We want to add a folding motorized treadmill for people who run at home and need the floor back afterwards. Think of one machine in a spare room, used daily by two or three people, the heaviest 136 kg. They should be able to run at 16 km/h on at least 480 x 1,300 mm of belt, and change the slope from 2% downhill to 12% uphill while running. Some want a soft deck and some a firm one, so let them choose without tools. We plan on 30,000 a year.

In use it can take up to 2.25 m by 1.1 m. Folded, it may cover no more than 1.3 m of floor length. One adult has to fold it, lifting with 250 N at most, and roll it away alone. It should weigh under 150 kg. Once up, the deck must stay up if a child pulls on its top end with 200 N, even if whatever helps with the lifting has worn out. If someone lets go while lowering it, it mustn't slam.

It plugs into an ordinary earthed 120 V, 15 A outlet (NEMA 5-15) and shouldn't trip it. If a runner falls, the belt must lose its power at once, even when the electronics have failed. People will lean on it: each handrail has to take half of the heaviest user's weight near its free end, and there should be something to hold in front that takes 1,000 N down or 500 N of pull. Speed, slope and films go on a 10-inch touch screen, and bottles and a phone need a place within reach.

The designer's answer:

**What the brief comes down to**

The heaviest user weighs 1,335 N. A running footfall peaks at about 2.5 times that, 3.3 kN. With two thirds of it on one side, one side of the deck takes 2.2 kN. With a friction of about 0.2 under the belt, the same runner at 16 km/h needs 0.2 x 1,335 N x 4.44 m/s = 1.2 kW at the belt, and each footfall drags it with up to 670 N.

**Design decisions**

1. **The deck folds up between two uprights.** A deck that stays down and only drops its console still covers 2 m of floor, and 1.3 m is allowed. Folded to 45°, the machine would cover 1.5 m; at 60° it covers 1.12 m. More isn't possible with the bottle tray where a runner can reach it, because at 60° the foot rails pass about 9 mm behind the tray.

2. **Swinging arms raise the front.** The slope range asks for about 160 mm of rise at the deck's front pivot. An upright jack would have to stand in the 157 mm left below that pivot at the lowest slope, and it is longer than its own travel even when closed. So two 6 mm arms, joined by a 60 x 5 mm tube, swing from the base and carry the deck. An actuator with 140 mm of stroke lies between deck and arms and works on a lever of 100 to 134 mm about the deck's pivot. The arms turn through 50°, which gives -3% to +15%. The same hinge on the base serves for folding. The price is that the rear feet slide on the floor as the slope changes.

3. **A gas spring lifts, and a steel tube holds.** Without help the rear end of the deck would take an estimated 300 N to lift. A 1,300 N gas spring acts on a lever of 150 mm, which takes off 1,300 x 0.15 / 1.85 = 105 N. Folded, its lever is 342 mm and it gives 445 Nm. That holds the deck (about 280 Nm), but not the deck with a 200 N pull at its end (another 370 Nm), and nothing once the gas is gone. So a 35 x 2 mm tube hangs round the spring, and a leaf spring swings it behind the cylinder's end. It then carries 650 / 0.342 = 1.9 kN. A foot pushes it back to release the deck. Damping in the gas spring slows the descent.

4. **The motor drives the front roller through a ribbed belt.** Set straight on the shaft of a 4,250 rpm motor, a roller for 16 km/h would be 20 mm thick and bow 2.3 mm under 1.5 kN of belt pull. A 60 x 3 mm tube bows less than 0.1 mm. An 86 mm pulley against the motor's 32 mm turns it at 1,580 rpm, which is 18.5 km/h. The motor gives 1,500 W, and its flywheel smooths the footfalls.

5. **The platform floats, and two cams make it firm.** It is 22 mm MDF with a phenolic face on which the belt slides. Four rubber mounts carry its corners, with four coil springs round rubber cores between them. Exchanging cushions for firm ones would mean undoing eight bolts. Instead, a handle turns a rod through 188° and swings two cams under stops on the platform. They rest 8° past centre, so weight keeps them there.

6. **The side tubes carry the footfalls.** They are 50 x 25 x 3 mm in S355. The deck stands on its rear feet and, through arms and actuator, on the base hinge 1,391 mm further forward. 2.2 kN at the cushion near the middle gives 770 Nm. Over 4.2 cm³ at a screw hole that is 183 MPa, about half of yield. A 2 mm wall would raise the stress by about 40%, at welds that see millions of steps.

7. **Rails and grip bar are steel inside.** The handrails are 30 x 30 x 2 mm tube in S355. 668 N at 290 mm from the first screw gives 194 Nm; over 1.08 cm³ at its hole that is 179 MPa. The arched bar has a core of 20 x 30 x 2 mm. 1,000 N in the middle of 870 mm gives 218 Nm and 214 MPa, even with free ends. Glass-filled nylon shells cover it.

8. **The safety key cuts the power by hardware.** Its magnet closes two reed contacts. Each carries the coil current of its own 30 A relay, and the two relays lie in series in the motor's supply. Stopping the belt by software alone would fail with a shorted transistor, and a single relay would fail with a contact that welds shut. Before each start the controller reads the voltage behind each relay, first with both open, then with only the first one closed, and refuses to start if either has stuck. The first relay's coil current also passes the motor's thermal cut-out. Only 12 V goes up the upright.

**Making 30,000 a year**

- Frames: stock tube, sawn, drilled, MIG welded and powder coated. Handrails, grip core and rear cross tube are bent.
- Lugs, arms and brackets: stamped from 2 to 8 mm sheet. Small threads are drilled and tapped afterwards.
- Covers, tray, console, feet and foot rails: injection moulded with 3 mm walls, draft, and notches open to the rim, so that few need side cores. PP where parts get kicked, ABS where they are looked at, flame-retardant grades round the motor and electronics.
- Frame covers: extruded PVC, sawn.
- Pulley, bearing housings and cams: glass-filled nylon. Press fits are turned after moulding.
- Platform: routed from board.
- Bought: motor, actuator, gas spring, belts, 6202 bearings, screen, fans, relays, switch with breaker, fasteners.
- Of the screws that clamp plastic to steel, 27 have captive spring washers, which follow the plastic as it creeps.

**Order of assembly**

1. Weld and coat the frames. Fit pads, wheels and arms to the base.
2. Bolt on the uprights and slide the base covers down them while their tops are free.
3. Build the deck separately: feet, cushion rod and cams, controller, motor, actuator.
4. Pass platform and rollers through the endless belt, then bolt them down and tension it. Fit rails, caps, pan and hood.
5. Lower the deck onto the base; pin it to the arms and the actuator to its lugs.
6. Fit crossbar, tray, handrails, grip core, console and their covers.
7. Hold the deck up and pin in the gas spring with its tube, at full length.

**Check against the brief**

- Running surface: met, 544 x 1,400 mm in front of the rear caps.
- Speed: 18.5 km/h by the ratio, but **missed** for the heaviest runner until the friction under the belt falls (see the outlet below).
- Slope: met, -3% to +15% by geometry. The actuator needs an estimated 6.5 kN of its 8 kN; to be tested.
- Soft or firm without tools: met by the handle. Soft, the platform sinks up to 12 mm; firm, about 1 mm onto the cams.
- Size: met as drawn, 2,020 x 985 mm in use and 1.12 m folded; the longer footing must stay within 1.3 m.
- Mass: met without the longer footing and castors, about 130 kg, which leaves them 20 kg. The 3 mm walls of the side tubes, which keep the stress at their welds down, add about 4 kg over 2 mm ones. Rolling it alone is **missed** until the castors are worked out (see the weak spots), and then to be tested.
- Lifting force: estimated 200 N; to be tested, as is the soft landing.
- Deck stays up: the tube bears on about 66 mm² of the cylinder's end, 29 MPa; the whole latch, and whether the folded machine stays on its pads under that pull, are to be tested.
- 136 kg user: the side tubes have a factor of 1.9 on yield. Fatigue of the welds isn't shown: at the lower edge of a cushion tab, 12 mm below the tube's middle, 770 Nm gives 80 MPa, and handbooks allow such a weld about 71 MPa for 2 million steps. The tabs must end nearer the middle, and then all welds be tested.
- Handrails and bar: rail and core have at least 1.6 on yield. The joints down to the base are to be tested. The 500 N of pull is **missed** by the footing: 1.25 m up, it tips the machine about its rear pads with 625 Nm, and the empty machine holds an estimated 330 Nm.
- 15 A outlet: not shown. One plugged-in machine may take 12 A from a 15 A circuit, so the cap of 1,300 W needs a power factor of 1,300 / (120 x 12) = 0.9. A choke before a rectifier with capacitors hardly gives that; it must be measured and, if it falls short, a power factor corrector added, because a lower cap would slow the belt further. The heaviest runner at 16 km/h would draw about 1.5 kW, which the breaker bears only for a short while. So the controller caps the current at what the breaker holds, which slows the belt under that runner to about 16 x 1,300 / 1,500 = 13.9 km/h on the level. For 16 km/h at 2% downhill, where the runner's weight drags on the belt too, the friction must fall to 0.2 x 1,300 / 1,500 - 0.02 = 0.15, with a slicker belt or running face, to be tested.
- Power off after a fall: met by the relays when the console or the transistor has failed, or when the contact of one relay has welded shut. There is no brake, so the belt stops by friction. Uphill the runner's weight pushes it on: at 12% and a friction of 0.15 only 0.03 is left to stop it, so a slicker belt needs a brake, which has to be worked out.
- Screen, bottles and phone: met by the console's 218 x 148 mm glass, two cups of 160 x 112 mm in the tray, and two pockets.

Known weak spots: a hard shove on the grip bar can rock an empty machine. The base must stand on a longer footing, sized for 500 N of pull by a runner on the deck and for the child's 200 N on the folded one. What a child can't tip, one adult can hardly tip onto its wheels either, so it must roll on castors that a pedal lowers. How far the footing can reach back beside the deck, and where castors and pedal find room, has to be worked out. The foot rails leave the mould bowed by about 5 mm, and their screws pull them flat. The temperature under the controller's cover is still to be measured.

The model that follows still has the short base without castors, a belt with a friction of 0.2 and no brake, and cushion tabs that end 12 mm below the middle of the side tubes. Its power factor isn't measured yet. All of this holds up its release.

design.py (build123d, millimetres) builds the pieces and their assembly, and ends with product, the parts list, where each made piece names the folder of its shop programs. Its other words: bodies: what moves as one, the first standing still; joins: how the copies of a body hold; joints: a tree, each at 0 in the pose drawn; stops: copies that meet at the end of a range; loops: pins that close a linkage; couples: gears, screws, belts and cables; followers: pushed along until they touch; cables: drawn only; order: each copy with the way it comes from, and how far; show: about six seconds of the product at work; bends: pressed aside as the other moves; carries: the load of its use; yearly: how many are made in a year; spec: the ratings, loads, sizes and flows of such a product. Part 1 of 4:

FILE: design.py
"""Folding motorized treadmill. y runs from the rear of the deck to the motor; side is 1 on the runner's right, -1 on the left."""
from functools import cache
from math import acos, asin, atan2, cos, degrees, dist, radians, sin, tan

from build123d import *


SIDES = (1, -1)
UP, DOWN = (0, 0, 1), (0, 0, -1)
WALL = 3  # every moulded shell
PILOT, CLEAR, BOSS, RELIEF, CREEP = 3.2, 4.6, 8.4, 20, 3  # for the 4.2 tapping screws; CREEP: the play that a wide moulding needs on steel
PLATE, SHEET, TOP_T, GUIDE_T = 6, 4, 8, 2  # gauges of the stampings
WAVE, LOCK_WASHER, WEDGE_WASHER = (9, 4.3, 0.5), (8, 4.3, 0.8), (16.6, 8.7, 2.5)  # outside, bore and thickness, as tightened
RIVET_NUT = {8: (11, 16, 1.5, 18, 8), 10: (13, 19, 2, 22, 10)}  # hole, head, head's height, length, thread's length

# Base. Tube sizes are the two sides of the section and the wall.
BASE_TUBE, BASE_X, BASE_Z, BASE_Y, BASE_NOSE = (40, 50, 2), 431, 30, (1254, 1989), (32, 20)  # the nose is cut back outside and underneath
BASE_CROSS, BASE_CROSS_Y = (40, 40, 2), (1570, 1760)
BASE_TOP, BASE_IN, BASE_OUT = BASE_Z + BASE_TUBE[0] / 2, BASE_X - BASE_TUBE[1] / 2, BASE_X + BASE_TUBE[1] / 2
PAD, PAD_Y = (40, 60, 10), (1305, 1957)
WHEEL_D, WHEEL_W, WHEEL_Y, WHEEL_SLEEVE = 56, 18, 1250, (12, 20)
ANGLE, ANGLE_L, ANGLE_Y, ANGLE_TOP_HOLE, ANGLE_SIDE_HOLE = (40, 60, 5), 244, 1867, 105, 68
ANGLE_X, ANGLE_Z = BASE_OUT + RIVET_NUT[10][2] + ANGLE[2], BASE_TOP + RIVET_NUT[10][2] + ANGLE[2]
COVER_ROWS = [(1190, 380, 464, 106), (1400, 391, 476, 137), (1620, 396, 486, 156), (1830, 396, 492, 163), (2040, 396, 492, 163)]  # y, inner, outer, top
COVER_SIDE, COVER_PLAN = [(1226, 0), (1228, 100, 45), (1520, 200), (1925, 200), (2024, 0)], [(360, 1200), (424, 1200), (510, 1345), (510, 2060), (360, 2060)]
COVER_Z, EAR_X = PAD[2], 378

# Uprights, tray and handrails
UPRIGHT, UPRIGHT_X, UPRIGHT_Y, UPRIGHT_TOP, LEAN = (50, 150, 2), 435, 1879, 1125, 18  # UPRIGHT_Y: at its foot
UPRIGHT_L = (UPRIGHT_TOP - ANGLE_Z) / cos(radians(LEAN))
WIRE_HOLE, GROMMET, WIRE_AT, WIRE_TOP = 16, (25, 19), (1834, 89), 56  # GROMMET: hole and bore
CROSSBAR, CROSSBAR_AT, CROSSBAR_PITCH, TAB_T = (25, 25, 1.5), (1642, 917.5), 64, 3
CROSSBAR_HALF = UPRIGHT_X - UPRIGHT[0] / 2 - RIVET_NUT[8][2] - TAB_T
TRAY_PLAN = [(407, 1578, 12), (407, 1684, 20), (421, 1704, 20), (421, 1795, 60)]
TRAY_WELL, TRAY_DEPTH, TRAY_DIVIDERS = [(388, 1596, 16), (396, 1773, 40)], 32, (-175, -58, 58, 175)
TRAY_CUP, TRAY_CUP_AT, TRAY_SCREWS = (160, 112, 22), (284, 1672), (-330, -240, 240, 330)
TRAY_Z, TRAY_TOP, TRAY_FLOOR = 924, ((1570, 973), (1800, 1010)), CROSSBAR_AT[1] + CROSSBAR[1] / 2
HANDRAIL, HANDRAIL_R, HANDRAIL_Y, HANDRAIL_BOLTS, GRIP_SCREWS = (30, 30, 2), 100, 1135, (1470, 1520), (1180, 1400)
HANDRAIL_Z, HANDRAIL_SLEEVE = UPRIGHT_TOP + TOP_T + HANDRAIL[0] / 2, (14, 2.5)
GRIP_HALF, GRIP_Z = 36, (1120, 1142, 1202)  # bottom, seam and top of the covers
GRIP_END, GRIP_END_LEAN, GRIP_JOINT = 1116, 22, 1493  # y of both ends, at the seam

# Console, in its own frame: x across, y up the slope, z toward the runner
SLOPE = 42
CONSOLE = Pos(0, 1560, 1200) * Rot(SLOPE, 0, 0)
POST, POST_X, POST_TOP, POST_END, BEAM_Y, ARM_END = HANDRAIL, 190, -35, 470, 140, 200
BEAM_HALF, BEAM_BOLTS, BEAM_CLIPS = 418, (BEAM_Y - 25, BEAM_Y + 25), (360, 120)
DASH_Z, PLINTH_Z, FACE_Z = -24, 24, 66
HOOP_ROWS = [(435, -115, 38, -26, 108), (435, -60, 38, -68, 64), (435, 10, 38, -98, 39), (437, 100, 38, -98, 27), (439, 200, 35, -92, 22),
             (437, 290, 31, -85, 20), (425, 354, 29, -79, 20), (392, 405, 27, -75, 20), (336, 439, 26, -73, 20), (250, 466, 26, -71, 19)]  # x, y, half width, bottom, top
HOOP_RIM = [(-130, 22), [-60, -57], (50, -91), (600, -52)]
DASH_PLAN = [(0, 98), [215, 77], (425, 27), (422, 355), (330, 432), (0, 470)]
PLINTH_PLAN = [[0, 283], (284, 248, 8), (280, 503, 16), (262, 509, 4), (259, 541, 30), [0, 569]]
POCKET_PLAN, POCKET_FLOOR, POCKET_BACK = [(300, 243, 22), (401, 212, 14), (392, 376, 55), (298, 414, 14)], 1283, 1880
FACE_PLAN = [[0, 281], (274, 248, 10), (258, 540, 32), [0, 568]]
PANEL_PLAN = [[0, 104], (396, 42, 6), (406, 192, 8), (275, 236), (0, 236)]
KEYPAD_PLAN = [[0, 121], (362, 68, 26), (384, 178, 26), (292, 204, 6), (282, 150, 30), [0, 139]]
GRILLE_PLAN = [[0, 146], (272, 168, 30), (282, 244, 6), [0, 279]]
GRILLE_VENT, GRILLE_SLOTS = [[0, 164], (262, 186), (266, 224), [0, 260]], (53, 10, 4.5)  # count, pitch, width
GRILLE_FACE, PANEL_TOP, PANEL_CROWN = ((130, 25), (290, 76)), 22, 2600
SCREEN, SCREEN_Y, GLASS, SCREEN_SCREWS = (256, 194, 10), 446, (218, 148), (200, 140)
JACK_AT, FAN_X, FAN_Y, FAN_PITCH = (164, 314), 70, 215, 50
FRAME_SCREWS = [(s * x, y) for s in SIDES for x, y in ((310, BEAM_Y), (POST_X, 330), (POST_X, 440))]
FACE_SCREWS = [(s * x, y) for s in SIDES for x, y in ((240, 290), (228, 515))]
PANEL_SCREWS = [(s * x, y) for s in SIDES for x, y in ((378, 62), (340, 200), (300, 95))]

# Grip bar, arched across the machine, with the socket of the safety key
BAR_Y, BAR_Z, BAR_ARCH, BAR_HALF, BAR_SIZE = HANDRAIL_BOLTS[1], 1246, 1240, 396, (44, 19, 12)  # depth, above and below its seam
POD_PLAN, POD_RISE = [(165, BAR_Y - 8, 5), (186, 1610, 14), [0, 1613]], 36
CORE, CORE_R, CORE_SLOPE, CORE_END, CORE_HOLE = (20, 30, 2), BAR_ARCH + 3, 16, 45, 17  # the steel tube inside, with straight ends
BAR_SCREWS, BAR_RIBS = [(s * x, y) for x, y in ((320, BAR_Y), (130, 1552)) for s in SIDES], (70, 200, 280)
STRAP_W, STRAP_Z = 32, HANDRAIL_Z + HANDRAIL[0] / 2
CONSOLE_WIRE, KEYPAD_WIRE, KEY_WIRE = (100, 330), (0, 130), 20
KEY_Y, KEY_Z, KEY_D, KEY_SEAM, KEY_FLOOR, CLIP, CLIP_AT = 1546, 1272, 23, 3, 1.5, (30, 46, 3), (16, 1492, 1160)

# Incline linkage, as (y, z)
PIVOT, HINGE, ANCHOR = (1580, 180), (1850, 143), (1925, 282)  # deck on arms; arms on base and actuator on deck
TORSION, TORSION_AT, CRANK = (60, 5), (1624, 146), (1670, 80)
ARM_X, BUSH, PIVOT_HOLE, PLAY = 336, (14, 20, 1, 7), 12.2, 0.8  # bush: seat, flange, flange's thickness, length
LUG_X, INNER_LUG_X = ARM_X + PLATE + BUSH[2] + PLAY, ARM_X - PLAY - PLATE  # each arm turns in a fork
ARM = [(1556, 202, 21), (1556, 146, 30), (1600, 106, 35), (1700, 122, 80), (1868, 125, 17), (1868, 161, 17), (1650, 192, 120)]
ACTUATOR_X, ACTUATOR_EYE, ACTUATOR_SHUT, ACTUATOR_STROKE = 50, 26, 300, 140
ACTUATOR_TUBE, ACTUATOR_GUIDE = 275, 55  # from its eye to the tube's mouth; what stays in the tube of the rod at full stroke
LATCH_LUG_H, FOLD, ARMS = 26, 60, (-7.5, 43)  # ARMS: at -3% and at 15% of slope
LATCH_FOOT, LATCH_HEAD = (BASE_CROSS_Y[0] - BASE_CROSS[0] / 2 - LATCH_LUG_H, BASE_Z + 3), (694, 138)
LATCH_TUBE, LATCH_ENDS, LATCH_TONGUE, LATCH_PIN, PISTON = (35, 2), (-14, 536), 30, 10.2, 552  # ends and piston: from the upper pin
LATCH_SLOT, LEAF_SCREW, LEAF_ROOT = (16, 64, 120), 42, 58  # for its spring; the slot's width and ends
GAS_D, GAS_ROD, GAS_EYE = 28, 14, (25, 16)

# Deck frame
FRAME, FRAME_R, FRAME_X, FRAME_END = (50, 25, 3), 5, 372.5, 1925
FRAME_IN, FRAME_OUT = FRAME_X - FRAME[1] / 2, FRAME_X + FRAME[1] / 2
FRAME_LOW, FRAME_TOP = PIVOT[1] - FRAME[0] / 2, PIVOT[1] + FRAME[0] / 2
FRONT_CROSS, LATCH_CROSS = (50, 50, 5), (30, 30, 3)
SPACER, SPACER_L = (20, 4), FRAME_OUT - LUG_X  # welded through the frame tube
FRONT_CROSS_Y = FRAME_END - FRONT_CROSS[0] / 2
REAR_CROSS, REAR_CROSS_AT, REAR_KNEE, REAR_SWEEP, REAR_R = (40, 25, 2), (65, 175), 215, 10, 160
REAR_TRIM, REAR_LAND = 4, 5  # its ends are trimmed to lie on the side tubes, which run on past the weld
FOOT_AT, FOOT_SCREWS = (318, 468, 160), (-72, 64)
FOOT_PLANS = [(34, -110, 112), (21, -56, 38)]  # half width, rear and front, at the top and on the floor
CUSHION_X, CORNER_Y, SPRING_Y, TAB_Z = 330, (215, 1500), (640, 1085), 200
CUSHION_D, CORNER_D, SPRING = 28, 42, (42, 4.5)  # the cushions are of 60 Shore A, the corner mounts of 80
ROD_D, ROD_Y, CAM_X, CAM_R, CAM_W, HANDLE_X, STOP_R = 16, 985, 359, 58, 22, -390, 19
ROD_SEAT, COLLAR, CAM_BOLT = 17.95, (24.6, 22.6, 12), 4.3  # reamed tight on the 18 mm bushes; a cam's collar: round, flats, length; its cross hole
FIRM, CAM_NOSE = 188, 12  # the cams stop past centre, so that the runner's weight holds them there; the radius of their noses

# Belt, rollers and drive
PLATFORM_HALF, PLATFORM_Y, PLATFORM_T, PLATFORM_BEVEL = 355, (135, 1595), 22, 3
RUNNING_FACE, FACE_LEAD = (550, 1), 60  # between the foot rails; its front edge is cut on the slant
ROLLER, ROLLER_HALF, ROLLER_Z, IDLER_Y, DRIVE_Y = (60, 3), 290, 244, 85, 1650
PLATFORM_TOP = ROLLER_Z + ROLLER[0] / 2 - RUNNING_FACE[1]
PLATFORM_LOW = PLATFORM_TOP - PLATFORM_T
BELT_HALF, BELT_T, GUIDE_Y, GUIDE_SCREWS = 272, 2, 1400, (292, 310)
BEARING, CIRCLIP, AXLE_D, IDLER_X, DRIVE_HALF = (15, 35, 11), (14.3, 1.1), 20, 330, 328  # bearing 6202 and its DIN 471 groove
FLOAT = 1.2  # the left bearing locates a roller; the right one has this much room either way
TENSION_IN, TENSION_OUT = 19, 46  # an axle's screw, from the back of its bracket; its head, from the axle
BRACKET_R = 10  # inside the bracket's bend
TENSION_X, TENSION_Y = IDLER_X - TENSION_IN, IDLER_Y - TENSION_OUT
PULLEY_D, PULLEY_W, PULLEY_X, RIBS, RIB_PITCH = 86, 25, -306, 8, 2.34  # for a ribbed belt of section J
MOTOR_AT, MOTOR_PULLEY, MOTOR_BOLTS, MOTOR_TRAVEL = (-130, 1790, 205), 32, ((-45, -40), (45, 40)), 16  # it slides to tighten its belt
SHELF_Z, SHELF_Y, SHELF_X = 143, FRONT_CROSS_Y - FRONT_CROSS[0] / 2, 218
SHELF_TOP = SHELF_Z + SHEET

# Electrics. Places on the controller are from its middle.
BOARD, BOARD_AT, BOARD_HOLES, STANDOFF_H = (150, 130, 2), (SHELF_X, 1795), (140, 120), 12
TERMINALS, TERMINAL_PITCH = {"mains": (-27, 50), "rectified": (-22, 26), "motor": (-57, -55), "incline": (24, -16), "contact": (28, 52),
                             "console": (70, 0), "key": (70, 30), "speed": (70, -30), "slope": (70, -12), "coil": (54, 51.5)}, 7.5
POWER_X, POWER_Y, POWER_Z, LEAD_PITCH, INSULATOR = (0, -30), -60, 32.5, 5.45, (20, 25, 0.3)  # transistor and diode in TO-247; z: their screws, over the shelf
SINK, FINS, SINK_Y, SINK_FEET, RECTIFIER_AT = (113, 8, 80), (12, 10, 22), 1729, (-40, 40), (30, 58)  # FINS: count, pitch, length
CASE, CASE_TOP, CASE_SLITS, MAINS_SLIT = (164, 144, 6, SHELF_X, 1794), 236, (1745, 1795, 1825, 1843), 205  # the controller's cover
CASE_EARS = 1770
CASE_SCREWS = [(SHELF_X + s * 87.5, CASE_EARS) for s in SIDES]
CHOKE_X, CHOKE_SCREWS, EARTH_X = 280, (-44, 44), {"cord": 218, "motor": -25, "actuator": -5, "arm": 345}  # on the front cross tube
RELAY_X, RELAY_SCREWS, RELAY_TABS = (160, -90), (-30, 30), [(x, y, 41) for x in (9, -9) for y in (-8, 8)]  # tabs: contact, then coil
BOND_AT = (1680, 160)  # earths the incline frame, which turns in plastic bushes
SHELF_CLIP, ARM_CLIP, LUG_CLIP, P_CLIP_REACH = (299.5, 1707), (1700, 146), (1802, 143), 11.5  # they lead the cables from joint to joint
BEND = 3.2  # the radius on which a cable is laid, in its diameters

# Deck covers
SEAM, RAIL_TOP, CAP_TOP = 246, 288, 291
RAIL_SECTION = [(276, 240), (278, RAIL_TOP, 4), (377, RAIL_TOP, 5), (390, 240)]
RAIL_Z, RAIL_END, RAIL_GAP, RAIL_RIBS, TREAD_X = SEAM + 2, 1587, 1.5, (6, 15.5, 10, 1.2), CUSHION_X - 1
RAIL_SCREW_X, RAIL_SCREWS, RAIL_SLOT = 300, (720, 300, 1160, 1550), (5, 8)  # the first screw locates a rail, the others slide in slots
SKIRT_Y, SKIRT_SCREWS, SKIRT_SCREW_X = (222, 1586), (-600, -200, 200, 600), FRAME_X
CAP_PLANS = {CAP_TOP: (259, 18, 380, 40), SEAM: (254, 0, 393, 28), 200: (272, 13, 391.5, 34), 202: (292, 17.5, 391, 34.5), 149: (302, 34.5, 389.5, 49)}  # inner and outer rear corner
CAP_EDGE = (240, 180), (400, 210)
CAP_SCREWS, CAP_LOW_SCREWS, CAP_RIB = ((349, 56), (348, 122)), (140, 195), (370, 128, 195)  # both caps are fixed to the frame
HOOD_PLAN, HOOD_TOP, HOOD_CROWN = [[0, 1610], (392, 1589, 8), (392, 1958, 50), [0, 2002]], 319, (8000, 2000, 1850)  # crown: radii across and along, y of its top
HOOD_RECESS, HOOD_VENT, HOOD_SLOTS = [[0, 1755], (299, 1738, 14), (299, 1834, 14), [0, 1872]], [[0, 1768], (286, 1752), (286, 1822), [0, 1858]], (44, 13, 6)
ACCENT_PLAN, ACCENT_SCREWS, ACCENT_SEAT = [[0, 1615], (400, 1594), (400, 1722), [0, 1752]], ((-220, 1700), (0, 1700), (220, 1700)), 296
HOOD_SCREW_Y, HOOD_SCREW_Z, HOOD_HALF = (1625, 1908), 232, 392
PAN_Z, PAN_REAR, PAN_LANE, PAN_STEP = 122, 1688, 312, (1782, 200)
PAN_PLANS = [[(HOOD_HALF, 1560, 8), *HOOD_PLAN[2:]], [(388.5, 1560, 8), (388.5, 1946, 24), [0, 1972]]]
PAN_SCREWS = [(-250, FRONT_CROSS_Y, FRAME_LOW), (-20, FRONT_CROSS_Y, FRAME_LOW), (120, FRONT_CROSS_Y, FRAME_LOW), (-52, 1748, SHELF_Z), (282, 1835, SHELF_Z)]
GUARD, GUARD_FLOOR, GUARD_SCREWS = (48, 230, 6, PULLEY_X + 4, 1712), ((1590, 192.5), (1835, 175.5)), [(-299, y, 162) for y in (1712, 1808)]
INLET, INLET_PITCH = Plane((215, 1964, 190), (1, 0, 0), (0, cos(radians(3)), -sin(radians(3)))), 24  # the flat for switch and cord


# ---------------------------------------------------------------- features that many pieces share

def outline(*points):
    """A face through corners (x, y), rounded corners (x, y, r) and points [x, y] on an arc between two corners."""
    with BuildSketch() as sketch:
        with BuildLine():
            for a, b, c in zip(points, points[1:] + points[:1], points[2:] + points[:2]):
                if isinstance(b, list):
                    ThreePointArc(a[:2], tuple(b), c[:2])
                elif not isinstance(a, list):
                    Line(a[:2], b[:2])
        make_face()
        for x, y, r in (p for p in points if len(p) == 3):
            fillet(sketch.vertices().sort_by_distance((x, y, 0))[0], r)
    return sketch.face()


def mirrored(half):
    """The outline of which half is the right side."""
    return outline(*half, *(type(p)((-p[0], *p[1:])) for p in reversed(half) if p[0]))


def oblong(width, length, r, x=0, y=0):
    return Pos(x, y) * mirrored([(width / 2, -length / 2, r), (width / 2, length / 2, r)])


def inset(face, t):
    return Face(face.outer_wire().offset_2d(-t, kind=Kind.INTERSECTION)) if t else face


def across(face, x0=-600, x1=600):
    """A side view (y, z), drawn out along x."""
    return Solid.extrude(Plane.YZ.offset(x0) * face, (x1 - x0, 0, 0))


def along(face, y0, y1):
    """An end view (x, z), drawn out along y."""
    return Solid.extrude(Plane.XZ.offset(-y0) * face, (0, y1 - y0, 0))


def tub(plan, rim, top, t=0, draft=1.5, edge=0):
    """A drafted solid from its rim to its top, which may be the lower one. With t: what lies t inside it, open at the rim."""
    past = 1 if t > 0 else 0
    with BuildPart() as solid:
        with BuildSketch(Plane.XY.offset(-past)):
            add(inset(plan, t))
        extrude(amount=abs(top - rim) - t + past, taper=draft)
        if edge > t:
            fillet(solid.edges().group_by(Axis.Z)[-1], edge - t)
    return Pos(0, 0, rim) * (solid.solid() if top > rim else solid.solid().mirror(Plane.XY))


def tapered(plans, rim, top, t=0, edge=0):
    """Like tub, between the plan at the rim and another at the top."""
    way = 1 if top > rim else -1
    with BuildPart() as solid:
        for plan, z in zip(plans, (rim - way * (t > 0), top - way * t)):
            with BuildSketch(Plane.XY.offset(z)):
                add(inset(plan, t))
        loft(ruled=True)
        if edge > t:
            fillet(solid.edges().group_by(Axis.Z)[-(way > 0)], edge - t)
    return solid.solid()


def facing(point, way):
    return Plane(point, z_dir=way).location


def well(x, y, seat, way, t=0, depth=70, d=11):
    """The recess in which a screw's head lies on seat; way is 1 if it opens upward. With t: that much larger."""
    return Solid.make_cone(d / 2 + t, d / 2 + t + depth * tan(radians(1)), depth, Plane((x, y, seat - way * t), z_dir=(0, 0, way)))


def bosses(points, foot, roof, relief=0):
    """Screw bosses that stand on the level foot and reach up into the solid roof. In tall ones the screw runs free for the length relief."""
    height = roof.bounding_box().max.Z - foot + 1
    with BuildPart() as posts:
        with Locations(*[(x, y, foot + height / 2) for x, y in points]):
            Cone(BOSS / 2, BOSS / 2 + height * tan(radians(0.6)), height)
            Hole(PILOT / 2)
        if relief:
            with Locations(*[(x, y, foot + relief / 2) for x, y in points]):
                Cone(CLEAR / 2 + 0.25, CLEAR / 2, relief, mode=Mode.SUBTRACT)
        add(roof, mode=Mode.INTERSECT)
    return posts.part


def holes(d, way, *points, depth=5):
    """Holes in the piece being built, which reach depth to either side of each point."""
    with Locations(*[facing(point, way) for point in points]):
        Hole(d / 2, depth)


def slotted(points, z):
    """Screw holes through a wall that lies on z, which let it grow and shrink across the machine."""
    with BuildPart() as cut:
        with BuildSketch(Plane.XY.offset(z - 1)):
            with Locations(*points):
                SlotCenterToCenter(CREEP, CLEAR)
        extrude(amount=WALL + 2)
    return cut.part


def slots(field, count, pitch, width, z0, z1):
    """A row of vent slots that fills the field."""
    with BuildPart() as vent:
        with BuildSketch(Plane.XY.offset(z0)):
            with Locations(field.bounding_box().center()):
                with GridLocations(pitch, 0, count, 1):
                    Rectangle(width, 400)
            add(field, mode=Mode.INTERSECT)
        extrude(amount=z1 - z0)
    return vent.part


def box_section(w, h, wall, r=None):
    with BuildSketch() as section:
        RectangleRounded(w, h, r or 2 * wall)
        RectangleRounded(w - 2 * wall, h - 2 * wall, (r or 2 * wall) - wall, mode=Mode.SUBTRACT)
    return section.face()


def box_tube(size, plane, start, end):
    return Solid.extrude(plane.offset(start) * box_section(*size), plane.z_dir * (end - start))


def bent_tube(size, corners, radius, toward):
    with BuildPart() as tube:
        with BuildLine() as path:
            FilletPolyline(*corners, radius=radius)
        with BuildSketch(Plane(corners[0], x_dir=toward, z_dir=Vector(corners[1]) - Vector(corners[0]))):
            add(box_section(*size))
        sweep(path=path.line)
    return tube.part


def sleeve(d, bore, length, z=0):
    with BuildPart() as ring:
        with BuildSketch(Plane.XY.offset(z)):
            Circle(d / 2)
            Circle(bore / 2, mode=Mode.SUBTRACT)
        extrude(amount=length)
    return ring.part


def turned(*profile):
    """The profile (r, z), revolved about z."""
    with BuildPart() as solid:
        with BuildSketch(Plane.XZ):
            add(outline(*profile))
        revolve(axis=Axis.Z)
    return solid.part

def stamping(t, corners, punched, flange=0, flange_holes=(), angle=90, radius=0):
    """Sheet on z = 0 with holes (x, y, d) and slots along y (x, y, d, travel). A flange rises, that long, from the edge between the last corner and the first, which lies on y = 0."""
    inner = radius or t
    outer, a = inner + t, radians(angle)
    on = lambda r, turn, run=0: (r * sin(turn) + run * cos(turn), outer - r * cos(turn) + run * sin(turn))
    with BuildPart() as sheet:
        with BuildSketch():
            add(outline(*corners))
            for x, y, d, *travel in punched:
                with Locations((x, y)):
                    if travel:
                        SlotCenterToCenter(*travel, d, rotation=90, mode=Mode.SUBTRACT)
                    else:
                        Circle(d / 2, mode=Mode.SUBTRACT)
        extrude(amount=t)
        if flange:
            section = outline((0, 0), list(on(outer, a / 2)), on(outer, a), on(outer, a, flange - outer), on(inner, a, flange - outer), on(inner, a), list(on(inner, a / 2)), (0, t))
            add(across(section, corners[0][0], corners[-1][0]))
        for x, z, d in flange_holes:
            holes(d, (0, 1, 0), (x, t, z), depth=2 * t)
    return sheet.part


def handed(part, side):
    return part if side > 0 else part.mirror(Plane.YZ)

def swung(point, about, angle):
    """A point (y, z) after the deck's rear has been raised by angle."""
    y, z, a = point[0] - about[0], point[1] - about[1], radians(angle)
    return about[0] + y * cos(a) + z * sin(a), about[1] - y * sin(a) + z * cos(a)


def heading(a, b):
    return degrees(atan2(b[1] - a[1], b[0] - a[0]))


def upright_y(z):
    return UPRIGHT_Y - (z - ANGLE_Z) * tan(radians(LEAN))


# ---------------------------------------------------------------- stampings: thickness, outline, holes, flange

LUG_REACH = dist(TORSION_AT, CRANK)
COPE = TORSION[0] / 2 / cos(radians(55))
COPE_END = COPE - 28 * tan(radians(55))
HINGE_LUG = (PLATE, [(-108, -93), (-70, -93), (-70, -127), (-52, -127, 3), (-32, -22, 12), (17, -17, 16), (17, 17, 16), (-72, 17, 40)],
             [(0, 0, PIVOT_HOLE), (LUG_CLIP[0] - HINGE[0], LUG_CLIP[1] - HINGE[1], 4)])  # the deck's front tube swings under its nose
INCLINE_ARM = (PLATE, [(y - PIVOT[0], z - PIVOT[1], r) for y, z, r in ARM], [(0, 0, BUSH[0]), *[(y - PIVOT[0], z - PIVOT[1], d) for (y, z), d in ((HINGE, BUSH[0]), (BOND_AT, 4), (ARM_CLIP, 4))]])
CRANK_LUG = (PLATE, [(COPE_END, -28), (LUG_REACH + 16, -15, 14), (LUG_REACH + 16, 15, 14), (COPE_END, 28), (COPE, 0, TORSION[0] / 2)], [(LUG_REACH, 0, 10.3)])
ANCHOR_FOOT = FRAME_TOP - ANCHOR[1]  # the lug wraps the front corner of its tube
ANCHOR_LUG = (PLATE, [(-34, ANCHOR_FOOT), (0, ANCHOR_FOOT, 2 * FRONT_CROSS[2]), (0, ANCHOR_FOOT - 36), (16, ANCHOR_FOOT - 36, 6), (16, 15, 13), (-13, 15, 13)], [(0, 0, 10.3)])
LATCH_LUG = (PLATE, [(-12, -LATCH_LUG_H), (12, -LATCH_LUG_H), (16.5, 16, 14), (-16.5, 16, 14)], [(0, 0, 10.3)])
CUSHION_TAB = (PLATE, [(-30, 0), (-30, -42, 20), (30, -42, 20), (30, 0)], [(0, CUSHION_X - FRAME_IN + 2 * PLATE, 9)], 32)
FOOT_PLATE = (SHEET, [(FRAME_IN - FOOT_AT[0], -114), (FRAME_IN - FOOT_AT[0], 114), (-36, 114, 10), (-36, -114, 10)], [(0, y, 4) for y in FOOT_SCREWS])
IDLER_FOOT = ROLLER_Z - REAR_CROSS_AT[1] - REAR_CROSS[1] / 2
IDLER_BRACKET = (PLATE, [(-20, 0), (-20, -46, 4), (-7.6, -46, 3), (-7.6, -10, 7), (7.6, -10, 7), (7.6, -58, 4), (IDLER_FOOT, -49), (IDLER_FOOT, -11), (20, -6, 4), (20, 0)],
                 [], 32, [(0, TENSION_IN, 6.6)], 90, BRACKET_R)  # the drive roller has a pair too
MOTOR_CRADLE = (SHEET, [(-90, 0), (-90, -142, 10), (90, -142, 10), (90, 0)],
                [(x, MOTOR_AT[1] + y - SHELF_Y + 2 * SHEET, 9, MOTOR_TRAVEL) for x, y in MOTOR_BOLTS] + [(PAN_SCREWS[3][0] - MOTOR_AT[0], PAN_SCREWS[3][1] - SHELF_Y + 2 * SHEET, 4)], 50)
BOARD_POSTS = [(BOARD_AT[0] + i * BOARD_HOLES[0] / 2, BOARD_AT[1] + j * BOARD_HOLES[1] / 2) for i in SIDES for j in SIDES]
SINK_SCREWS = [(SHELF_X + x, SINK_Y - SINK[1] / 2) for x in SINK_FEET]
SHELF = (SHEET, [(-93, 0), (-93, -152, 6), (62, -152, 6), (62, -172, 6), (93, -172, 6), (93, 0)], [(x - SHELF_X, y - SHELF_Y + 2 * SHEET, d) for d, points in
         ((4.2, BOARD_POSTS), (4.5, SINK_SCREWS), (4, [PAN_SCREWS[4][:2], SHELF_CLIP, *CASE_SCREWS])) for x, y in points], 45)
HOOD_TAB = (PLATE, [(-8, FRAME_TOP - HOOD_SCREW_Z), (8, FRAME_TOP - HOOD_SCREW_Z), (8, 8, 7), (-8, 8, 7)], [(0, 0, 4)])
GUIDE_X = BELT_HALF + 3 + 2 * GUIDE_T
BELT_GUIDE = (GUIDE_T, [(-15, 0), (-15, -40, 4), (15, -40, 4), (15, 0)], [(0, GUIDE_X - x, CLEAR) for x in GUIDE_SCREWS], 46)
TOP_PLATE = (TOP_T, [(-24, -78, 23), (24, -78, 23), (24, 40, 5), (-24, 40, 5)], [(0, y - upright_y(UPRIGHT_TOP), 8) for y in HANDRAIL_BOLTS])  # the cables come up in front of it
CROSSBAR_TAB = (TAB_T, [(-19, -46, 18), (19, -46, 18), (19, 46, 18), (-19, 46, 18)], [(0, s * CROSSBAR_PITCH / 2, 9) for s in SIDES])
BEAM_PLATE = (SHEET, [(-50, -38, 8), (15, -38, 8), (15, 38, 8), (-50, 38, 8)], [(0, y - BEAM_Y, 9) for y in BEAM_BOLTS])
STRAP_X = (CORE_R - CORE[0] / 2 + PLATE - (STRAP_Z + 2 * PLATE - BAR_Z + BAR_ARCH) * cos(radians(CORE_SLOPE))) / sin(radians(CORE_SLOPE))  # where it bends up under the core
BAR_STRAP = (PLATE, [(-STRAP_W / 2, 0), (-STRAP_W / 2, -32, 6), (STRAP_W / 2, -32, 6), (STRAP_W / 2, 0)], [(0, STRAP_X - UPRIGHT_X, 9)], 78, (), CORE_SLOPE)
LATCH_SPRING = (0.8, [(-7.5, 0), (-7.5, -26, 3), (7.5, -26, 3), (7.5, 0)], [(0, LEAF_SCREW - LEAF_ROOT, 4.5)], 66, (), 10, 3.2)  # its tip presses on the gas spring's rod


def make_hinge_lug():
    return stamping(*HINGE_LUG)


def make_incline_arm():
    return stamping(*INCLINE_ARM)


def make_crank_lug():
    return stamping(*CRANK_LUG)


def make_anchor_lug():
    return stamping(*ANCHOR_LUG)


def make_latch_lug():
    return stamping(*LATCH_LUG)


def make_cushion_tab():
    return stamping(*CUSHION_TAB)


def make_foot_plate():
    return stamping(*FOOT_PLATE)


def make_idler_bracket(side):
    return handed(stamping(*IDLER_BRACKET), side)


def make_motor_cradle():
    return stamping(*MOTOR_CRADLE)


def make_board_shelf():
    return stamping(*SHELF)


def make_hood_tab():
    return stamping(*HOOD_TAB)


def make_belt_guide():
    return stamping(*BELT_GUIDE)


def make_top_plate():
    return stamping(*TOP_PLATE)


def make_crossbar_tab():
    return stamping(*CROSSBAR_TAB)


def make_beam_plate():
    return stamping(*BEAM_PLATE)


def make_bar_strap():
    return stamping(*BAR_STRAP)


def make_latch_spring():
    return stamping(*LATCH_SPRING)


# ---------------------------------------------------------------- base and uprights

def make_base_tube(side):
    h, w, _ = BASE_TUBE
    with BuildPart() as tube:
        add(box_tube(BASE_TUBE, Plane.ZX, BASE_Y[0] - w, BASE_Y[1]))
        split(bisect_by=Plane((0, BASE_Y[0], 0), z_dir=(-side * tan(radians(BASE_NOSE[0])), 1, tan(radians(BASE_NOSE[1])))))
        holes(RIVET_NUT[10][0], UP, *[(0, ANGLE_Y + s * ANGLE_TOP_HOLE, h / 2) for s in SIDES])
        holes(RIVET_NUT[10][0], (1, 0, 0), *[(side * w / 2, ANGLE_Y + s * ANGLE_SIDE_HOLE, 0) for s in SIDES])
        holes(RIVET_NUT[8][0], (1, 0, 0), (-side * w / 2, WHEEL_Y, 0))
    return tube.part


def make_base_cross_tube():
    with BuildPart() as tube:
        add(box_tube(BASE_CROSS, Plane.YZ, -BASE_IN, BASE_IN))
        holes(PILOT, UP, *[(s * EAR_X, 0, BASE_CROSS[1] / 2) for s in SIDES])
    return tube.part


def make_pad():
    with BuildPart() as pad:
        with BuildSketch():
            RectangleRounded(*PAD[:2], 5)
        extrude(amount=PAD[2])
    return pad.part


def make_wheel():
    r, bore, half = WHEEL_D / 2, WHEEL_SLEEVE[0] / 2 + 0.15, WHEEL_W / 2
    face = [(bore + 0.1, half), (bore + 2.7, half), (bore + 3, 1.5), (r - 3.5, 1.5), (r - 3.2, half), (r - 0.4, half, 1.5)]
    return turned((bore, 0), *face, (r, 0), *[(p[0], -p[1], *p[2:]) for p in reversed(face)])


def make_foot_angle():
    h, w, t = ANGLE
    with BuildPart() as angle:
        add(along(outline((0, 0), (w, 0), (w, t), (t, t), (t, h), (0, h)), -ANGLE_L / 2, ANGLE_L / 2))
        holes(11, UP, *[(ANGLE_X - BASE_X, s * ANGLE_TOP_HOLE, 0) for s in SIDES], depth=2 * t)
        holes(11, (1, 0, 0), *[(0, s * ANGLE_SIDE_HOLE, ANGLE_Z - BASE_Z) for s in SIDES], depth=2 * t)
    return angle.part


OVAL_R = UPRIGHT[0] / 2 - 0.5


def make_upright(side):
    level, inner = Plane.XY.rotated((-LEAN, 0, 0)), -side * UPRIGHT[0] / 2
    on_upright = lambda point: swung((point[0] - UPRIGHT_Y, point[1] - ANGLE_Z), (0, 0), LEAN)
    y, z = on_upright(CROSSBAR_AT)
    with BuildPart() as upright:
        add(box_tube((*UPRIGHT, OVAL_R), Plane.XY, -50, UPRIGHT_L + 50))
        split(bisect_by=level)
        split(bisect_by=level.offset(UPRIGHT_TOP - ANGLE_Z), keep=Keep.BOTTOM)
        holes(RIVET_NUT[8][0], (1, 0, 0), *[(inner, y, z + s * CROSSBAR_PITCH / 2) for s in SIDES])
        holes(GROMMET[0], (1, 0, 0), (inner, *on_upright(WIRE_AT)))  # lets the cables in and vents the tube
    return upright.part


@cache
def base_cover_body(t=0):
    with BuildPart() as body:
        for y, x0, x1, top in COVER_ROWS:
            with BuildSketch(Plane.XZ.offset(-y)):
                add(inset(outline((x0, 0), (x1, 0), (x1 - 5, top - 34), (x1 - 24, top), (x0 + 9, top), (x0 + 3, top - 8)), t))
        loft()
        add(across(inset(outline(*COVER_SIDE), t)), mode=Mode.INTERSECT)
        add(tub(outline(*COVER_PLAN), 0, 200, t), mode=Mode.INTERSECT)
    return body.part


def base_cover_notches():
    """Open to the rim: for both cross tubes, the console wire and the wheel, and under the nose, so that it clears the floor when the machine is tipped."""
    half = BASE_CROSS[0] / 2 + 2
    cross = [across(outline((y - half - 2, 0), (y + half + 17, 0), (y + half, BASE_TOP), (y - half, BASE_TOP)), 360, BASE_IN - 2) for y in BASE_CROSS_Y]
    wire = across(outline((1808, 0), (1862, 0), (1846, WIRE_AT[1] + 12, 8), (1812, WIRE_AT[1] + 12, 8)), 360, BASE_IN - 2)
    return [*cross, wire, across(outline((1200, 0), (1262, 0), (1200, 35)), 360, 500), along(outline((372, 0), (BASE_IN + 2, 0), (BASE_IN + 0.5, 60), (373.5, 60)), 1200, WHEEL_Y + WHEEL_D / 2 + 12)]


def make_base_cover(side):
    with BuildPart() as cover:
        add(base_cover_body())
        split(bisect_by=Plane.XY.offset(COVER_Z))
        for y in BASE_CROSS_Y:  # ears, screwed to the cross tubes
            add(tub(oblong(36, 30, 6, EAR_X + 8, y), BASE_TOP, BASE_TOP + WALL, draft=0))
            holes(CLEAR, UP, (EAR_X, y, BASE_TOP))
        add(base_cover_body(WALL), mode=Mode.SUBTRACT)
        add(base_cover_notches(), mode=Mode.SUBTRACT)
        with BuildSketch(Plane.XY.offset(COVER_ROWS[-1][3] - 15)):
            with Locations((UPRIGHT_X, upright_y(COVER_ROWS[-1][3] - 1.5))):
                SlotOverall(UPRIGHT[1] + 14, UPRIGHT[0] + 4, rotation=90)
        extrude(amount=20, mode=Mode.SUBTRACT)
    return handed(cover.part, side)


def make_crossbar():
    with BuildPart() as bar:
        add(box_tube(CROSSBAR, Plane.YZ, -CROSSBAR_HALF, CROSSBAR_HALF))
        holes(PILOT, UP, *[(x, 0, CROSSBAR[1] / 2) for x in TRAY_SCREWS])
    return bar.part


def under(line, t=0, bottom=-200):
    """All that lies t under a sloping line of the side view."""
    (y0, z0), (y1, z1) = line
    return across(outline((y0, bottom), (y1, bottom), (y1, z1 - t), (y0, z0 - t)))


def tray_hollow(t):
    """Five compartments with a sloping floor, and a cup in each outer one."""
    with BuildPart() as hollow:
        add(tub(mirrored(TRAY_WELL), 1015, TRAY_Z, -t, draft=3))
        add(under(TRAY_TOP, TRAY_DEPTH + t), mode=Mode.SUBTRACT)
        fillet(hollow.faces().filter_by(GeomType.PLANE).sort_by(SortBy.AREA)[-2].edges(), 4 + t)
        for x in TRAY_DIVIDERS:
            add(Pos(x, 0) * along(mirrored([(7.5 - t, TRAY_Z), (4.5 - t, 1015)]), 1570, 1800) & under(TRAY_TOP, 7 + t), mode=Mode.SUBTRACT)
        add([tub(oblong(*TRAY_CUP, s * TRAY_CUP_AT[0], TRAY_CUP_AT[1]), 985, TRAY_FLOOR + WALL, -t, draft=3, edge=6) for s in SIDES])
    return hollow.part


@cache
def tray_body(t=0):
    with BuildPart() as body:
        add(tub(mirrored(TRAY_PLAN), TRAY_Z, 1015, t, draft=3))
        add(under(TRAY_TOP, t), mode=Mode.INTERSECT)
        if not t:
            fillet(body.faces().sort_by(Axis.Z)[-1].edges(), 4)
        add(tray_hollow(t), mode=Mode.SUBTRACT)
    return body.part


def tray_notches():
    """Open to the rim: for the crossbar's tabs and their screws."""
    y = CROSSBAR_AT[0]
    return [across(outline((y - 38, 915), (y + 26, 915), (y + 24, 968, 6), (y - 36, 968, 6)), s * 394, s * 415) for s in SIDES]


def make_tray():
    with BuildPart() as tray:
        add(tray_body())
        add(tray_body(WALL), mode=Mode.SUBTRACT)
        add([*tray_notches(), slotted([(x, CROSSBAR_AT[0]) for x in TRAY_SCREWS], TRAY_FLOOR)], mode=Mode.SUBTRACT)
    return tray.part


# ---------------------------------------------------------------- handrails: x from their middle plane

def on_console(x, y, z):
    return tuple((CONSOLE * Pos(x, y, z)).position)


ARM_TIP = on_console(0, ARM_END, POST_TOP - HANDRAIL[0] / 2)
HANDRAIL_PATH = [(0, HANDRAIL_Y, HANDRAIL_Z), (0, ARM_TIP[1] - (ARM_TIP[2] - HANDRAIL_Z) / tan(radians(SLOPE)), HANDRAIL_Z), ARM_TIP]
NORMAL = (0, -sin(radians(SLOPE)), cos(radians(SLOPE)))


def make_handrail():
    with BuildPart() as rail:
        add(bent_tube(HANDRAIL, HANDRAIL_PATH, HANDRAIL_R, UP))
        holes(HANDRAIL_SLEEVE[0], UP, *[(0, y, HANDRAIL_Z) for y in HANDRAIL_BOLTS], depth=20)
        holes(5, UP, *[(0, y, HANDRAIL_Z) for y in GRIP_SCREWS], depth=20)
        holes(HANDRAIL_SLEEVE[0], NORMAL, *[on_console(0, y, POST_TOP - HANDRAIL[0] / 2) for y in BEAM_BOLTS], depth=20)
    return rail.part


def make_handrail_sleeve():
    d, wall = HANDRAIL_SLEEVE
    return sleeve(d, d - 2 * wall, HANDRAIL[0])  # keeps a bolt from crushing the tube


def leaning(y, lean, z):
    """The point at height z of a cut that crosses the grip's seam at y."""
    return y - (z - GRIP_Z[1]) * tan(radians(lean)), z


def grip_span(rear, front):
    return across(outline(leaning(rear, GRIP_END_LEAN, 1080), leaning(front, LEAN, 1080), leaning(front, LEAN, 1240), leaning(rear, GRIP_END_LEAN, 1240)))


@cache
def grip_top_body(t=0):
    _, seam, top = GRIP_Z
    return along(inset(mirrored([(GRIP_HALF + 1, seam - 6), (GRIP_HALF - 10, top, 20)]), t), 1060, 1530)


@cache
def grip_bottom_body(t=0):
    low, seam, _ = GRIP_Z
    with BuildPart() as body:
        add(along(inset(mirrored([(GRIP_HALF - 3, low, 11), (GRIP_HALF + 0.8, seam + 6)]), t), 1060, 1530))
        add([well(0, y, HANDRAIL_Z - HANDRAIL[0] / 2 - WALL, -1, t) for y in GRIP_SCREWS], mode=Mode.SUBTRACT)
    return body.part


def make_grip_top():
    with BuildPart() as cover:
        add(grip_top_body())
        add(grip_top_body(WALL), mode=Mode.SUBTRACT)
        add(bosses([(0, y) for y in GRIP_SCREWS], STRAP_Z, grip_top_body(1), RELIEF))
        split(bisect_by=Plane.XY.offset(GRIP_Z[1]))
        add(grip_span(GRIP_END + WALL + 0.3, GRIP_JOINT - 0.3), mode=Mode.INTERSECT)
    return cover.part


def make_grip_bottom():
    with BuildPart() as cover:
        add(grip_bottom_body())
        add(grip_bottom_body(WALL) & grip_span(GRIP_END + WALL, 1520), mode=Mode.SUBTRACT)
        split(bisect_by=Plane.XY.offset(GRIP_Z[1]), keep=Keep.BOTTOM)
        add((grip_top_body() - grip_span(GRIP_END + WALL, 1600)).split(Plane.XY.offset(GRIP_Z[1])))  # the end face
        add(grip_span(GRIP_END, GRIP_JOINT - 0.3), mode=Mode.INTERSECT)
        add(tub(oblong(UPRIGHT[0] + 3, UPRIGHT[1] + 12, OVAL_R + 1, 0, upright_y(UPRIGHT_TOP)), GRIP_Z[1], 1110, draft=-1), mode=Mode.SUBTRACT)
        holes(CLEAR, UP, *[(0, y, HANDRAIL_Z - HANDRAIL[0] / 2) for y in GRIP_SCREWS])
    return cover.part


# ---------------------------------------------------------------- grip bar and safety key

def arched(section):
    """A section (y, height over the seam), swept round the bar's arch."""
    arch = Axis((0, 0, BAR_Z - BAR_ARCH), (0, 1, 0))
    return Solid.revolve((Plane.YZ * Pos(0, BAR_Z) * section).rotate(arch, -22), 44, arch)


def bar_seam(x):
    return round(BAR_Z - BAR_ARCH * (1 - cos(asin(x / BAR_ARCH))))


def bar_seat(x):
    """The level at which the two halves of the bar are screwed together."""
    return bar_seam(x) - 2


CORE_LEG, CORE_APEX = CORE_R * tan(radians(CORE_SLOPE)) + CORE_END, BAR_Z - BAR_ARCH + CORE_R / cos(radians(CORE_SLOPE))

CORE_PATH = [(s * CORE_LEG * cos(radians(CORE_SLOPE)), BAR_Y, CORE_APEX - abs(s) * CORE_LEG * sin(radians(CORE_SLOPE))) for s in (-1, 0, 1)]
CORE_INSIDE = (sin(radians(CORE_SLOPE)), 0, -cos(radians(CORE_SLOPE)))


def make_bar_core():
    with BuildPart() as core:
        add(bent_tube(CORE, CORE_PATH, CORE_R, CORE_INSIDE))
        holes(CORE_HOLE, UP, *[(x, y, bar_seam(x)) for x, y in BAR_SCREWS if y == BAR_Y], depth=25)
    return core.part

def bar_saddles(way):
    """Ribs by which the upper (1) or lower (-1) half bears on the core."""
    middle, half = CORE_R - BAR_ARCH, CORE[1] / 2
    room = arched(Pos(BAR_Y, 0) * mirrored([(half, middle - CORE[0] / 2), (half + 0.3, 0), (half, middle + CORE[0] / 2)]))
    return [along(Pos(s * x, bar_seam(x)) * mirrored([(0.8, -2 * way), (1.3, 42 * way)]), 1490, 1620) - room for x in BAR_RIBS for s in SIDES]


def bar_half(way):
    return arched(outline((1450, 0), (1660, 0), (1660, 180 * way), (1450, 180 * way)))


def bar_ends(way, t):
    z = bar_seam(BAR_HALF)
    return along(mirrored([(BAR_HALF - t + 5 * way, z - 120), (BAR_HALF - t - 5 * way, z + 120)]), 1450, 1660)


@cache
def bar_top_body(t=0):
    half, high, _ = BAR_SIZE[0] / 2, *BAR_SIZE[1:]
    with BuildPart() as body:
        add(arched(inset(outline((BAR_Y - half - 0.6, -6), (BAR_Y + half + 0.6, -6), (BAR_Y + half - 2, high, 14), (BAR_Y - half + 2, high, 14)), t)))
        add(bar_ends(1, t), mode=Mode.INTERSECT)
        add(tub(mirrored(POD_PLAN), 1220, 1290, t, draft=1) & arched(outline((1500, -5), (1630, -5), (1630, POD_RISE + 3 - t), (1500, high - 5.5 - t))))
        add(tub(oblong(36, 36, 6, 0, KEY_Y), KEY_Z - 12, KEY_Z + 2, t, draft=5))
        add(well(0, KEY_Y, KEY_Z + t * (1 - KEY_FLOOR / WALL), 1, t, d=KEY_D + 1), mode=Mode.SUBTRACT)
    return body.part


@cache
def bar_bottom_body(t=0):
    half, _, low = BAR_SIZE[0] / 2, *BAR_SIZE[1:]
    with BuildPart() as body:
        add(arched(inset(outline((BAR_Y - half - 0.6, 6), (BAR_Y + half + 0.6, 6), (BAR_Y + half - 1.2, -low, 9), (BAR_Y - half + 1.2, -low, 9)), t)))
        add(bar_ends(-1, t), mode=Mode.INTERSECT)
        add(tub(mirrored(POD_PLAN), 1260, 1205, t, draft=1) & arched(outline((1500, 5), (1630, 5), (1630, t + 3 - low), (1500, t + 3 - low))))
        add([well(x, y, bar_seat(x) - WALL, -1, t, d=9) for x, y in BAR_SCREWS], mode=Mode.SUBTRACT)
    return body.part


def wire_notch(y, rim, way):
    """For the key's cable, in the rim of a wall that crosses y."""
    return along(Pos(KEY_WIRE, rim) * mirrored([(2.8, -way), (2.3, 4.5 * way)]), y - 8, y + 8)


def bar_notches():
    """Open to the rim of the lower half: for both straps and the key's cable."""
    strap = Pos(BAR_Y, 0) * mirrored([(STRAP_W / 2 + 0.3, STRAP_Z), (STRAP_W / 2 + 1, STRAP_Z + 40)])
    return [*[across(strap, s * 347, s * 400) for s in SIDES], wire_notch(POD_PLAN[-1][1], BAR_Z, -1)]


def make_bar_top():
    with BuildPart() as bar:
        add(bar_top_body())
        add(bar_top_body(WALL), mode=Mode.SUBTRACT)
        add([rib & bar_top_body(1) for rib in bar_saddles(1)])
        add(bar_half(1), mode=Mode.INTERSECT)
        for x, y in BAR_SCREWS:
            add(bosses([(x, y)], bar_seat(x), bar_top_body(1)))
    return bar.part


def make_bar_bottom():
    with BuildPart() as bar:
        add(bar_bottom_body())
        add(bar_bottom_body(WALL), mode=Mode.SUBTRACT)
        add([rib & bar_bottom_body(1) for rib in bar_saddles(-1)])
        add(bar_half(-1), mode=Mode.INTERSECT)
        add(bar_notches(), mode=Mode.SUBTRACT)
        holes(CLEAR, UP, *[(x, y, bar_seat(x)) for x, y in BAR_SCREWS])
    return bar.part


def make_key():
    r = KEY_D / 2
    with BuildPart() as key:
        add(turned((0, 3), (6.1, 3), (6.1, 0), (8, 0), (8.1, 3), (r - 1.9, 3), (r - 1.8, 0), (r - 0.1, 0), (r, KEY_SEAM), (r - 0.3, 6, 2), (0, 6)))  # with a seat for the 12 x 3 magnet
        add(across(outline((-r + 3, 6), (r - 3, 6), (r - 4, 19, 6), (-r + 4, 19, 6)), -3, 3) & along(mirrored([(2, 6), (1.5, 20)]), -r, r))
        holes(3, (1, 0, 0), (0, -2, 13))
    return key.part


def make_clip():
    with BuildPart() as clip:
        with BuildSketch():
            RectangleRounded(*CLIP[:2], 2)
            with Locations((0, 1)):
                Rectangle(20, 28, mode=Mode.SUBTRACT)
            with Locations((0, -18), (0, 19)):
                Circle(1.5, mode=Mode.SUBTRACT)
        extrude(amount=CLIP[2])
        with Locations((0, 3)):
            Box(16, 26, 1.6, align=(Align.CENTER, Align.CENTER, Align.MIN))  # the tongue that springs over a waistband
        with Locations((0, 9, 1.6)), GridLocations(0, 3.5, 1, 3):
            Box(16, 1.4, 1.6)
    return clip.part


# ---------------------------------------------------------------- console

def make_console_beam():
    with BuildPart() as beam:
        add(box_tube(POST, Plane.YZ, -BEAM_HALF, BEAM_HALF))
        holes(PILOT, UP, *[(x, 0, POST[0] / 2) for x, y in FRAME_SCREWS if y == BEAM_Y], *[(x, 0, -POST[0] / 2) for x in BEAM_CLIPS])
    return beam.part


def make_console_post():
    with BuildPart() as post:
        add(box_tube(POST, Plane.ZX, BEAM_Y + POST[0] / 2, POST_END))
        holes(PILOT, UP, *[(0, y, POST[0] / 2) for x, y in FRAME_SCREWS if x == POST_X])
    return post.part


def hoop(t):
    """The right arm of the hoop, from the handrail round the pocket into the plinth."""
    with BuildPart() as arm:
        for k, (x, y, half, low, top) in enumerate(HOOP_ROWS):
            a, b = HOOP_ROWS[max(k - 1, 0)], HOOP_ROWS[min(k + 1, len(HOOP_ROWS) - 1)]
            crest, rise = half - 0.12 * (top - low) - t, t * dist(a[1::3], b[1::3]) / abs(b[1] - a[1]) if k < 4 else t
            with BuildSketch(Plane((x, y, 0), x_dir=(b[1] - a[1], a[0] - b[0], 0), z_dir=(a[0] - b[0], a[1] - b[1], 0))):
                add(mirrored([(half - t, low - t), (crest, top - rise, 0.9 * crest)]))
        loft()
    return arm.part


def pocket(t):
    """The right pocket, with a level floor and an upright back."""
    room = across(outline((1600, POCKET_FLOOR - t), (POCKET_BACK + t, POCKET_FLOOR - t, 14 + t), (POCKET_BACK + t, 1600), (1600, 1600)))
    return tub(outline(*POCKET_PLAN), DASH_Z + 1, -190, -t, draft=2) & CONSOLE.inverse() * room


def below_hoop():
    return across(outline(*HOOP_RIM, (600, -260), (-130, -260)))


def behind_hoop():
    return CONSOLE.inverse() * across(outline(leaning(GRIP_JOINT, LEAN, 1000), leaning(GRIP_JOINT, LEAN, 1400), (1200, 1400), (1200, 1000)))


def strap_notches():
    return [across(outline((-72, -100), (-26, -100), (-30, 22), (-68, 22)), s * 385, s * 412) for s in SIDES]


@cache
def console_base_body(t=0):
    with BuildPart() as body:
        add(hoop(t))
        mirror(about=Plane.YZ)
        add(tub(mirrored(DASH_PLAN), -160, DASH_Z, t, draft=1))
        add(tub(mirrored(PLINTH_PLAN), -100, PLINTH_Z, t, draft=1))
        add([handed(pocket(t), s) for s in SIDES], mode=Mode.SUBTRACT)
        add([well(x, y, POST_TOP + WALL, 1, t, d=12) for x, y in FRAME_SCREWS], mode=Mode.SUBTRACT)
    return body.part


def make_console_base():
    fans = [(s * FAN_X, FAN_Y) for s in SIDES]
    with BuildPart() as base:
        add(console_base_body())
        add(console_base_body(WALL), mode=Mode.SUBTRACT)
        add(below_hoop() - [handed(pocket(WALL + 1), s) for s in SIDES], mode=Mode.SUBTRACT)
        add([behind_hoop(), *strap_notches(), slotted(FRAME_SCREWS, POST_TOP)], mode=Mode.SUBTRACT)
        add([slots(oblong(52, 40, 8, x, y), 7, 7.5, 4, DASH_Z - 5, DASH_Z + 1) for x, y in fans], mode=Mode.SUBTRACT)
        holes(CLEAR, UP, *[(x + s * FAN_PITCH / 2, y + s * FAN_PITCH / 2, DASH_Z) for x, y in fans for s in SIDES], *[(*p, DASH_Z) for p in PANEL_SCREWS])
        holes(CLEAR, UP, *[(*p, PLINTH_Z) for p in FACE_SCREWS])
        holes(WIRE_HOLE, UP, (*CONSOLE_WIRE, PLINTH_Z), (0, FAN_Y, DASH_Z))
    return base.part


@cache
def console_body(t=0):
    with BuildPart() as body:
        add(tub(mirrored(FACE_PLAN), PLINTH_Z, FACE_Z, t, edge=6))
        add(tub(oblong(SCREEN[0] + 2, SCREEN[1] + 2, 13, 0, SCREEN_Y), FACE_Z + 1, FACE_Z - SCREEN[2], -t), mode=Mode.SUBTRACT)
    return body.part


SCREEN_HOLES = [(i * SCREEN_SCREWS[0] / 2, j * SCREEN_SCREWS[1] / 2) for i in SIDES for j in SIDES]


def make_console():
    with BuildPart() as console:
        add(console_body())
        add(console_body(WALL), mode=Mode.SUBTRACT)
        add(bosses(FACE_SCREWS, PLINTH_Z, console_body(1), RELIEF))
        holes(4.5, UP, *[(x, SCREEN_Y + y, FACE_Z - SCREEN[2]) for x, y in SCREEN_HOLES])
        holes(30, UP, (0, SCREEN_Y, FACE_Z - SCREEN[2]))
        holes(6.2, UP, (*JACK_AT, FACE_Z))
    return console.part


def crown(t):
    """All that lies t under the arched face of the key panel."""
    fall = PANEL_CROWN * (1 - cos(asin(430 / PANEL_CROWN)))
    return along(mirrored([(0, -40), (430, -40), (430, PANEL_TOP - fall - t), [0, PANEL_TOP - t]]), 0, 300)


@cache
def panel_body(t=0):
    with BuildPart() as body:
        add(tub(mirrored(PANEL_PLAN), DASH_Z, 30, t) & crown(t))
        add(tub(mirrored(GRILLE_PLAN), DASH_Z, 80, t, draft=1) & under(GRILLE_FACE, t))
    return body.part


def keypad_layer(top, bottom, margin):
    return tub(inset(mirrored(KEYPAD_PLAN), margin), -20, 30, draft=0) & (crown(top) - crown(bottom))


def make_key_panel():
    with BuildPart() as panel:
        add(panel_body())
        add(panel_body(WALL), mode=Mode.SUBTRACT)
        add(bosses(PANEL_SCREWS, DASH_Z, crown(1)))
        add([keypad_layer(-1, 0.8, 0), wire_notch(PANEL_PLAN[0][1], DASH_Z, 1)], mode=Mode.SUBTRACT)
        holes(8, UP, (*KEYPAD_WIRE, PANEL_TOP))
        add(slots(mirrored(GRILLE_VENT), *GRILLE_SLOTS, 26, 80), mode=Mode.SUBTRACT)
    return panel.part
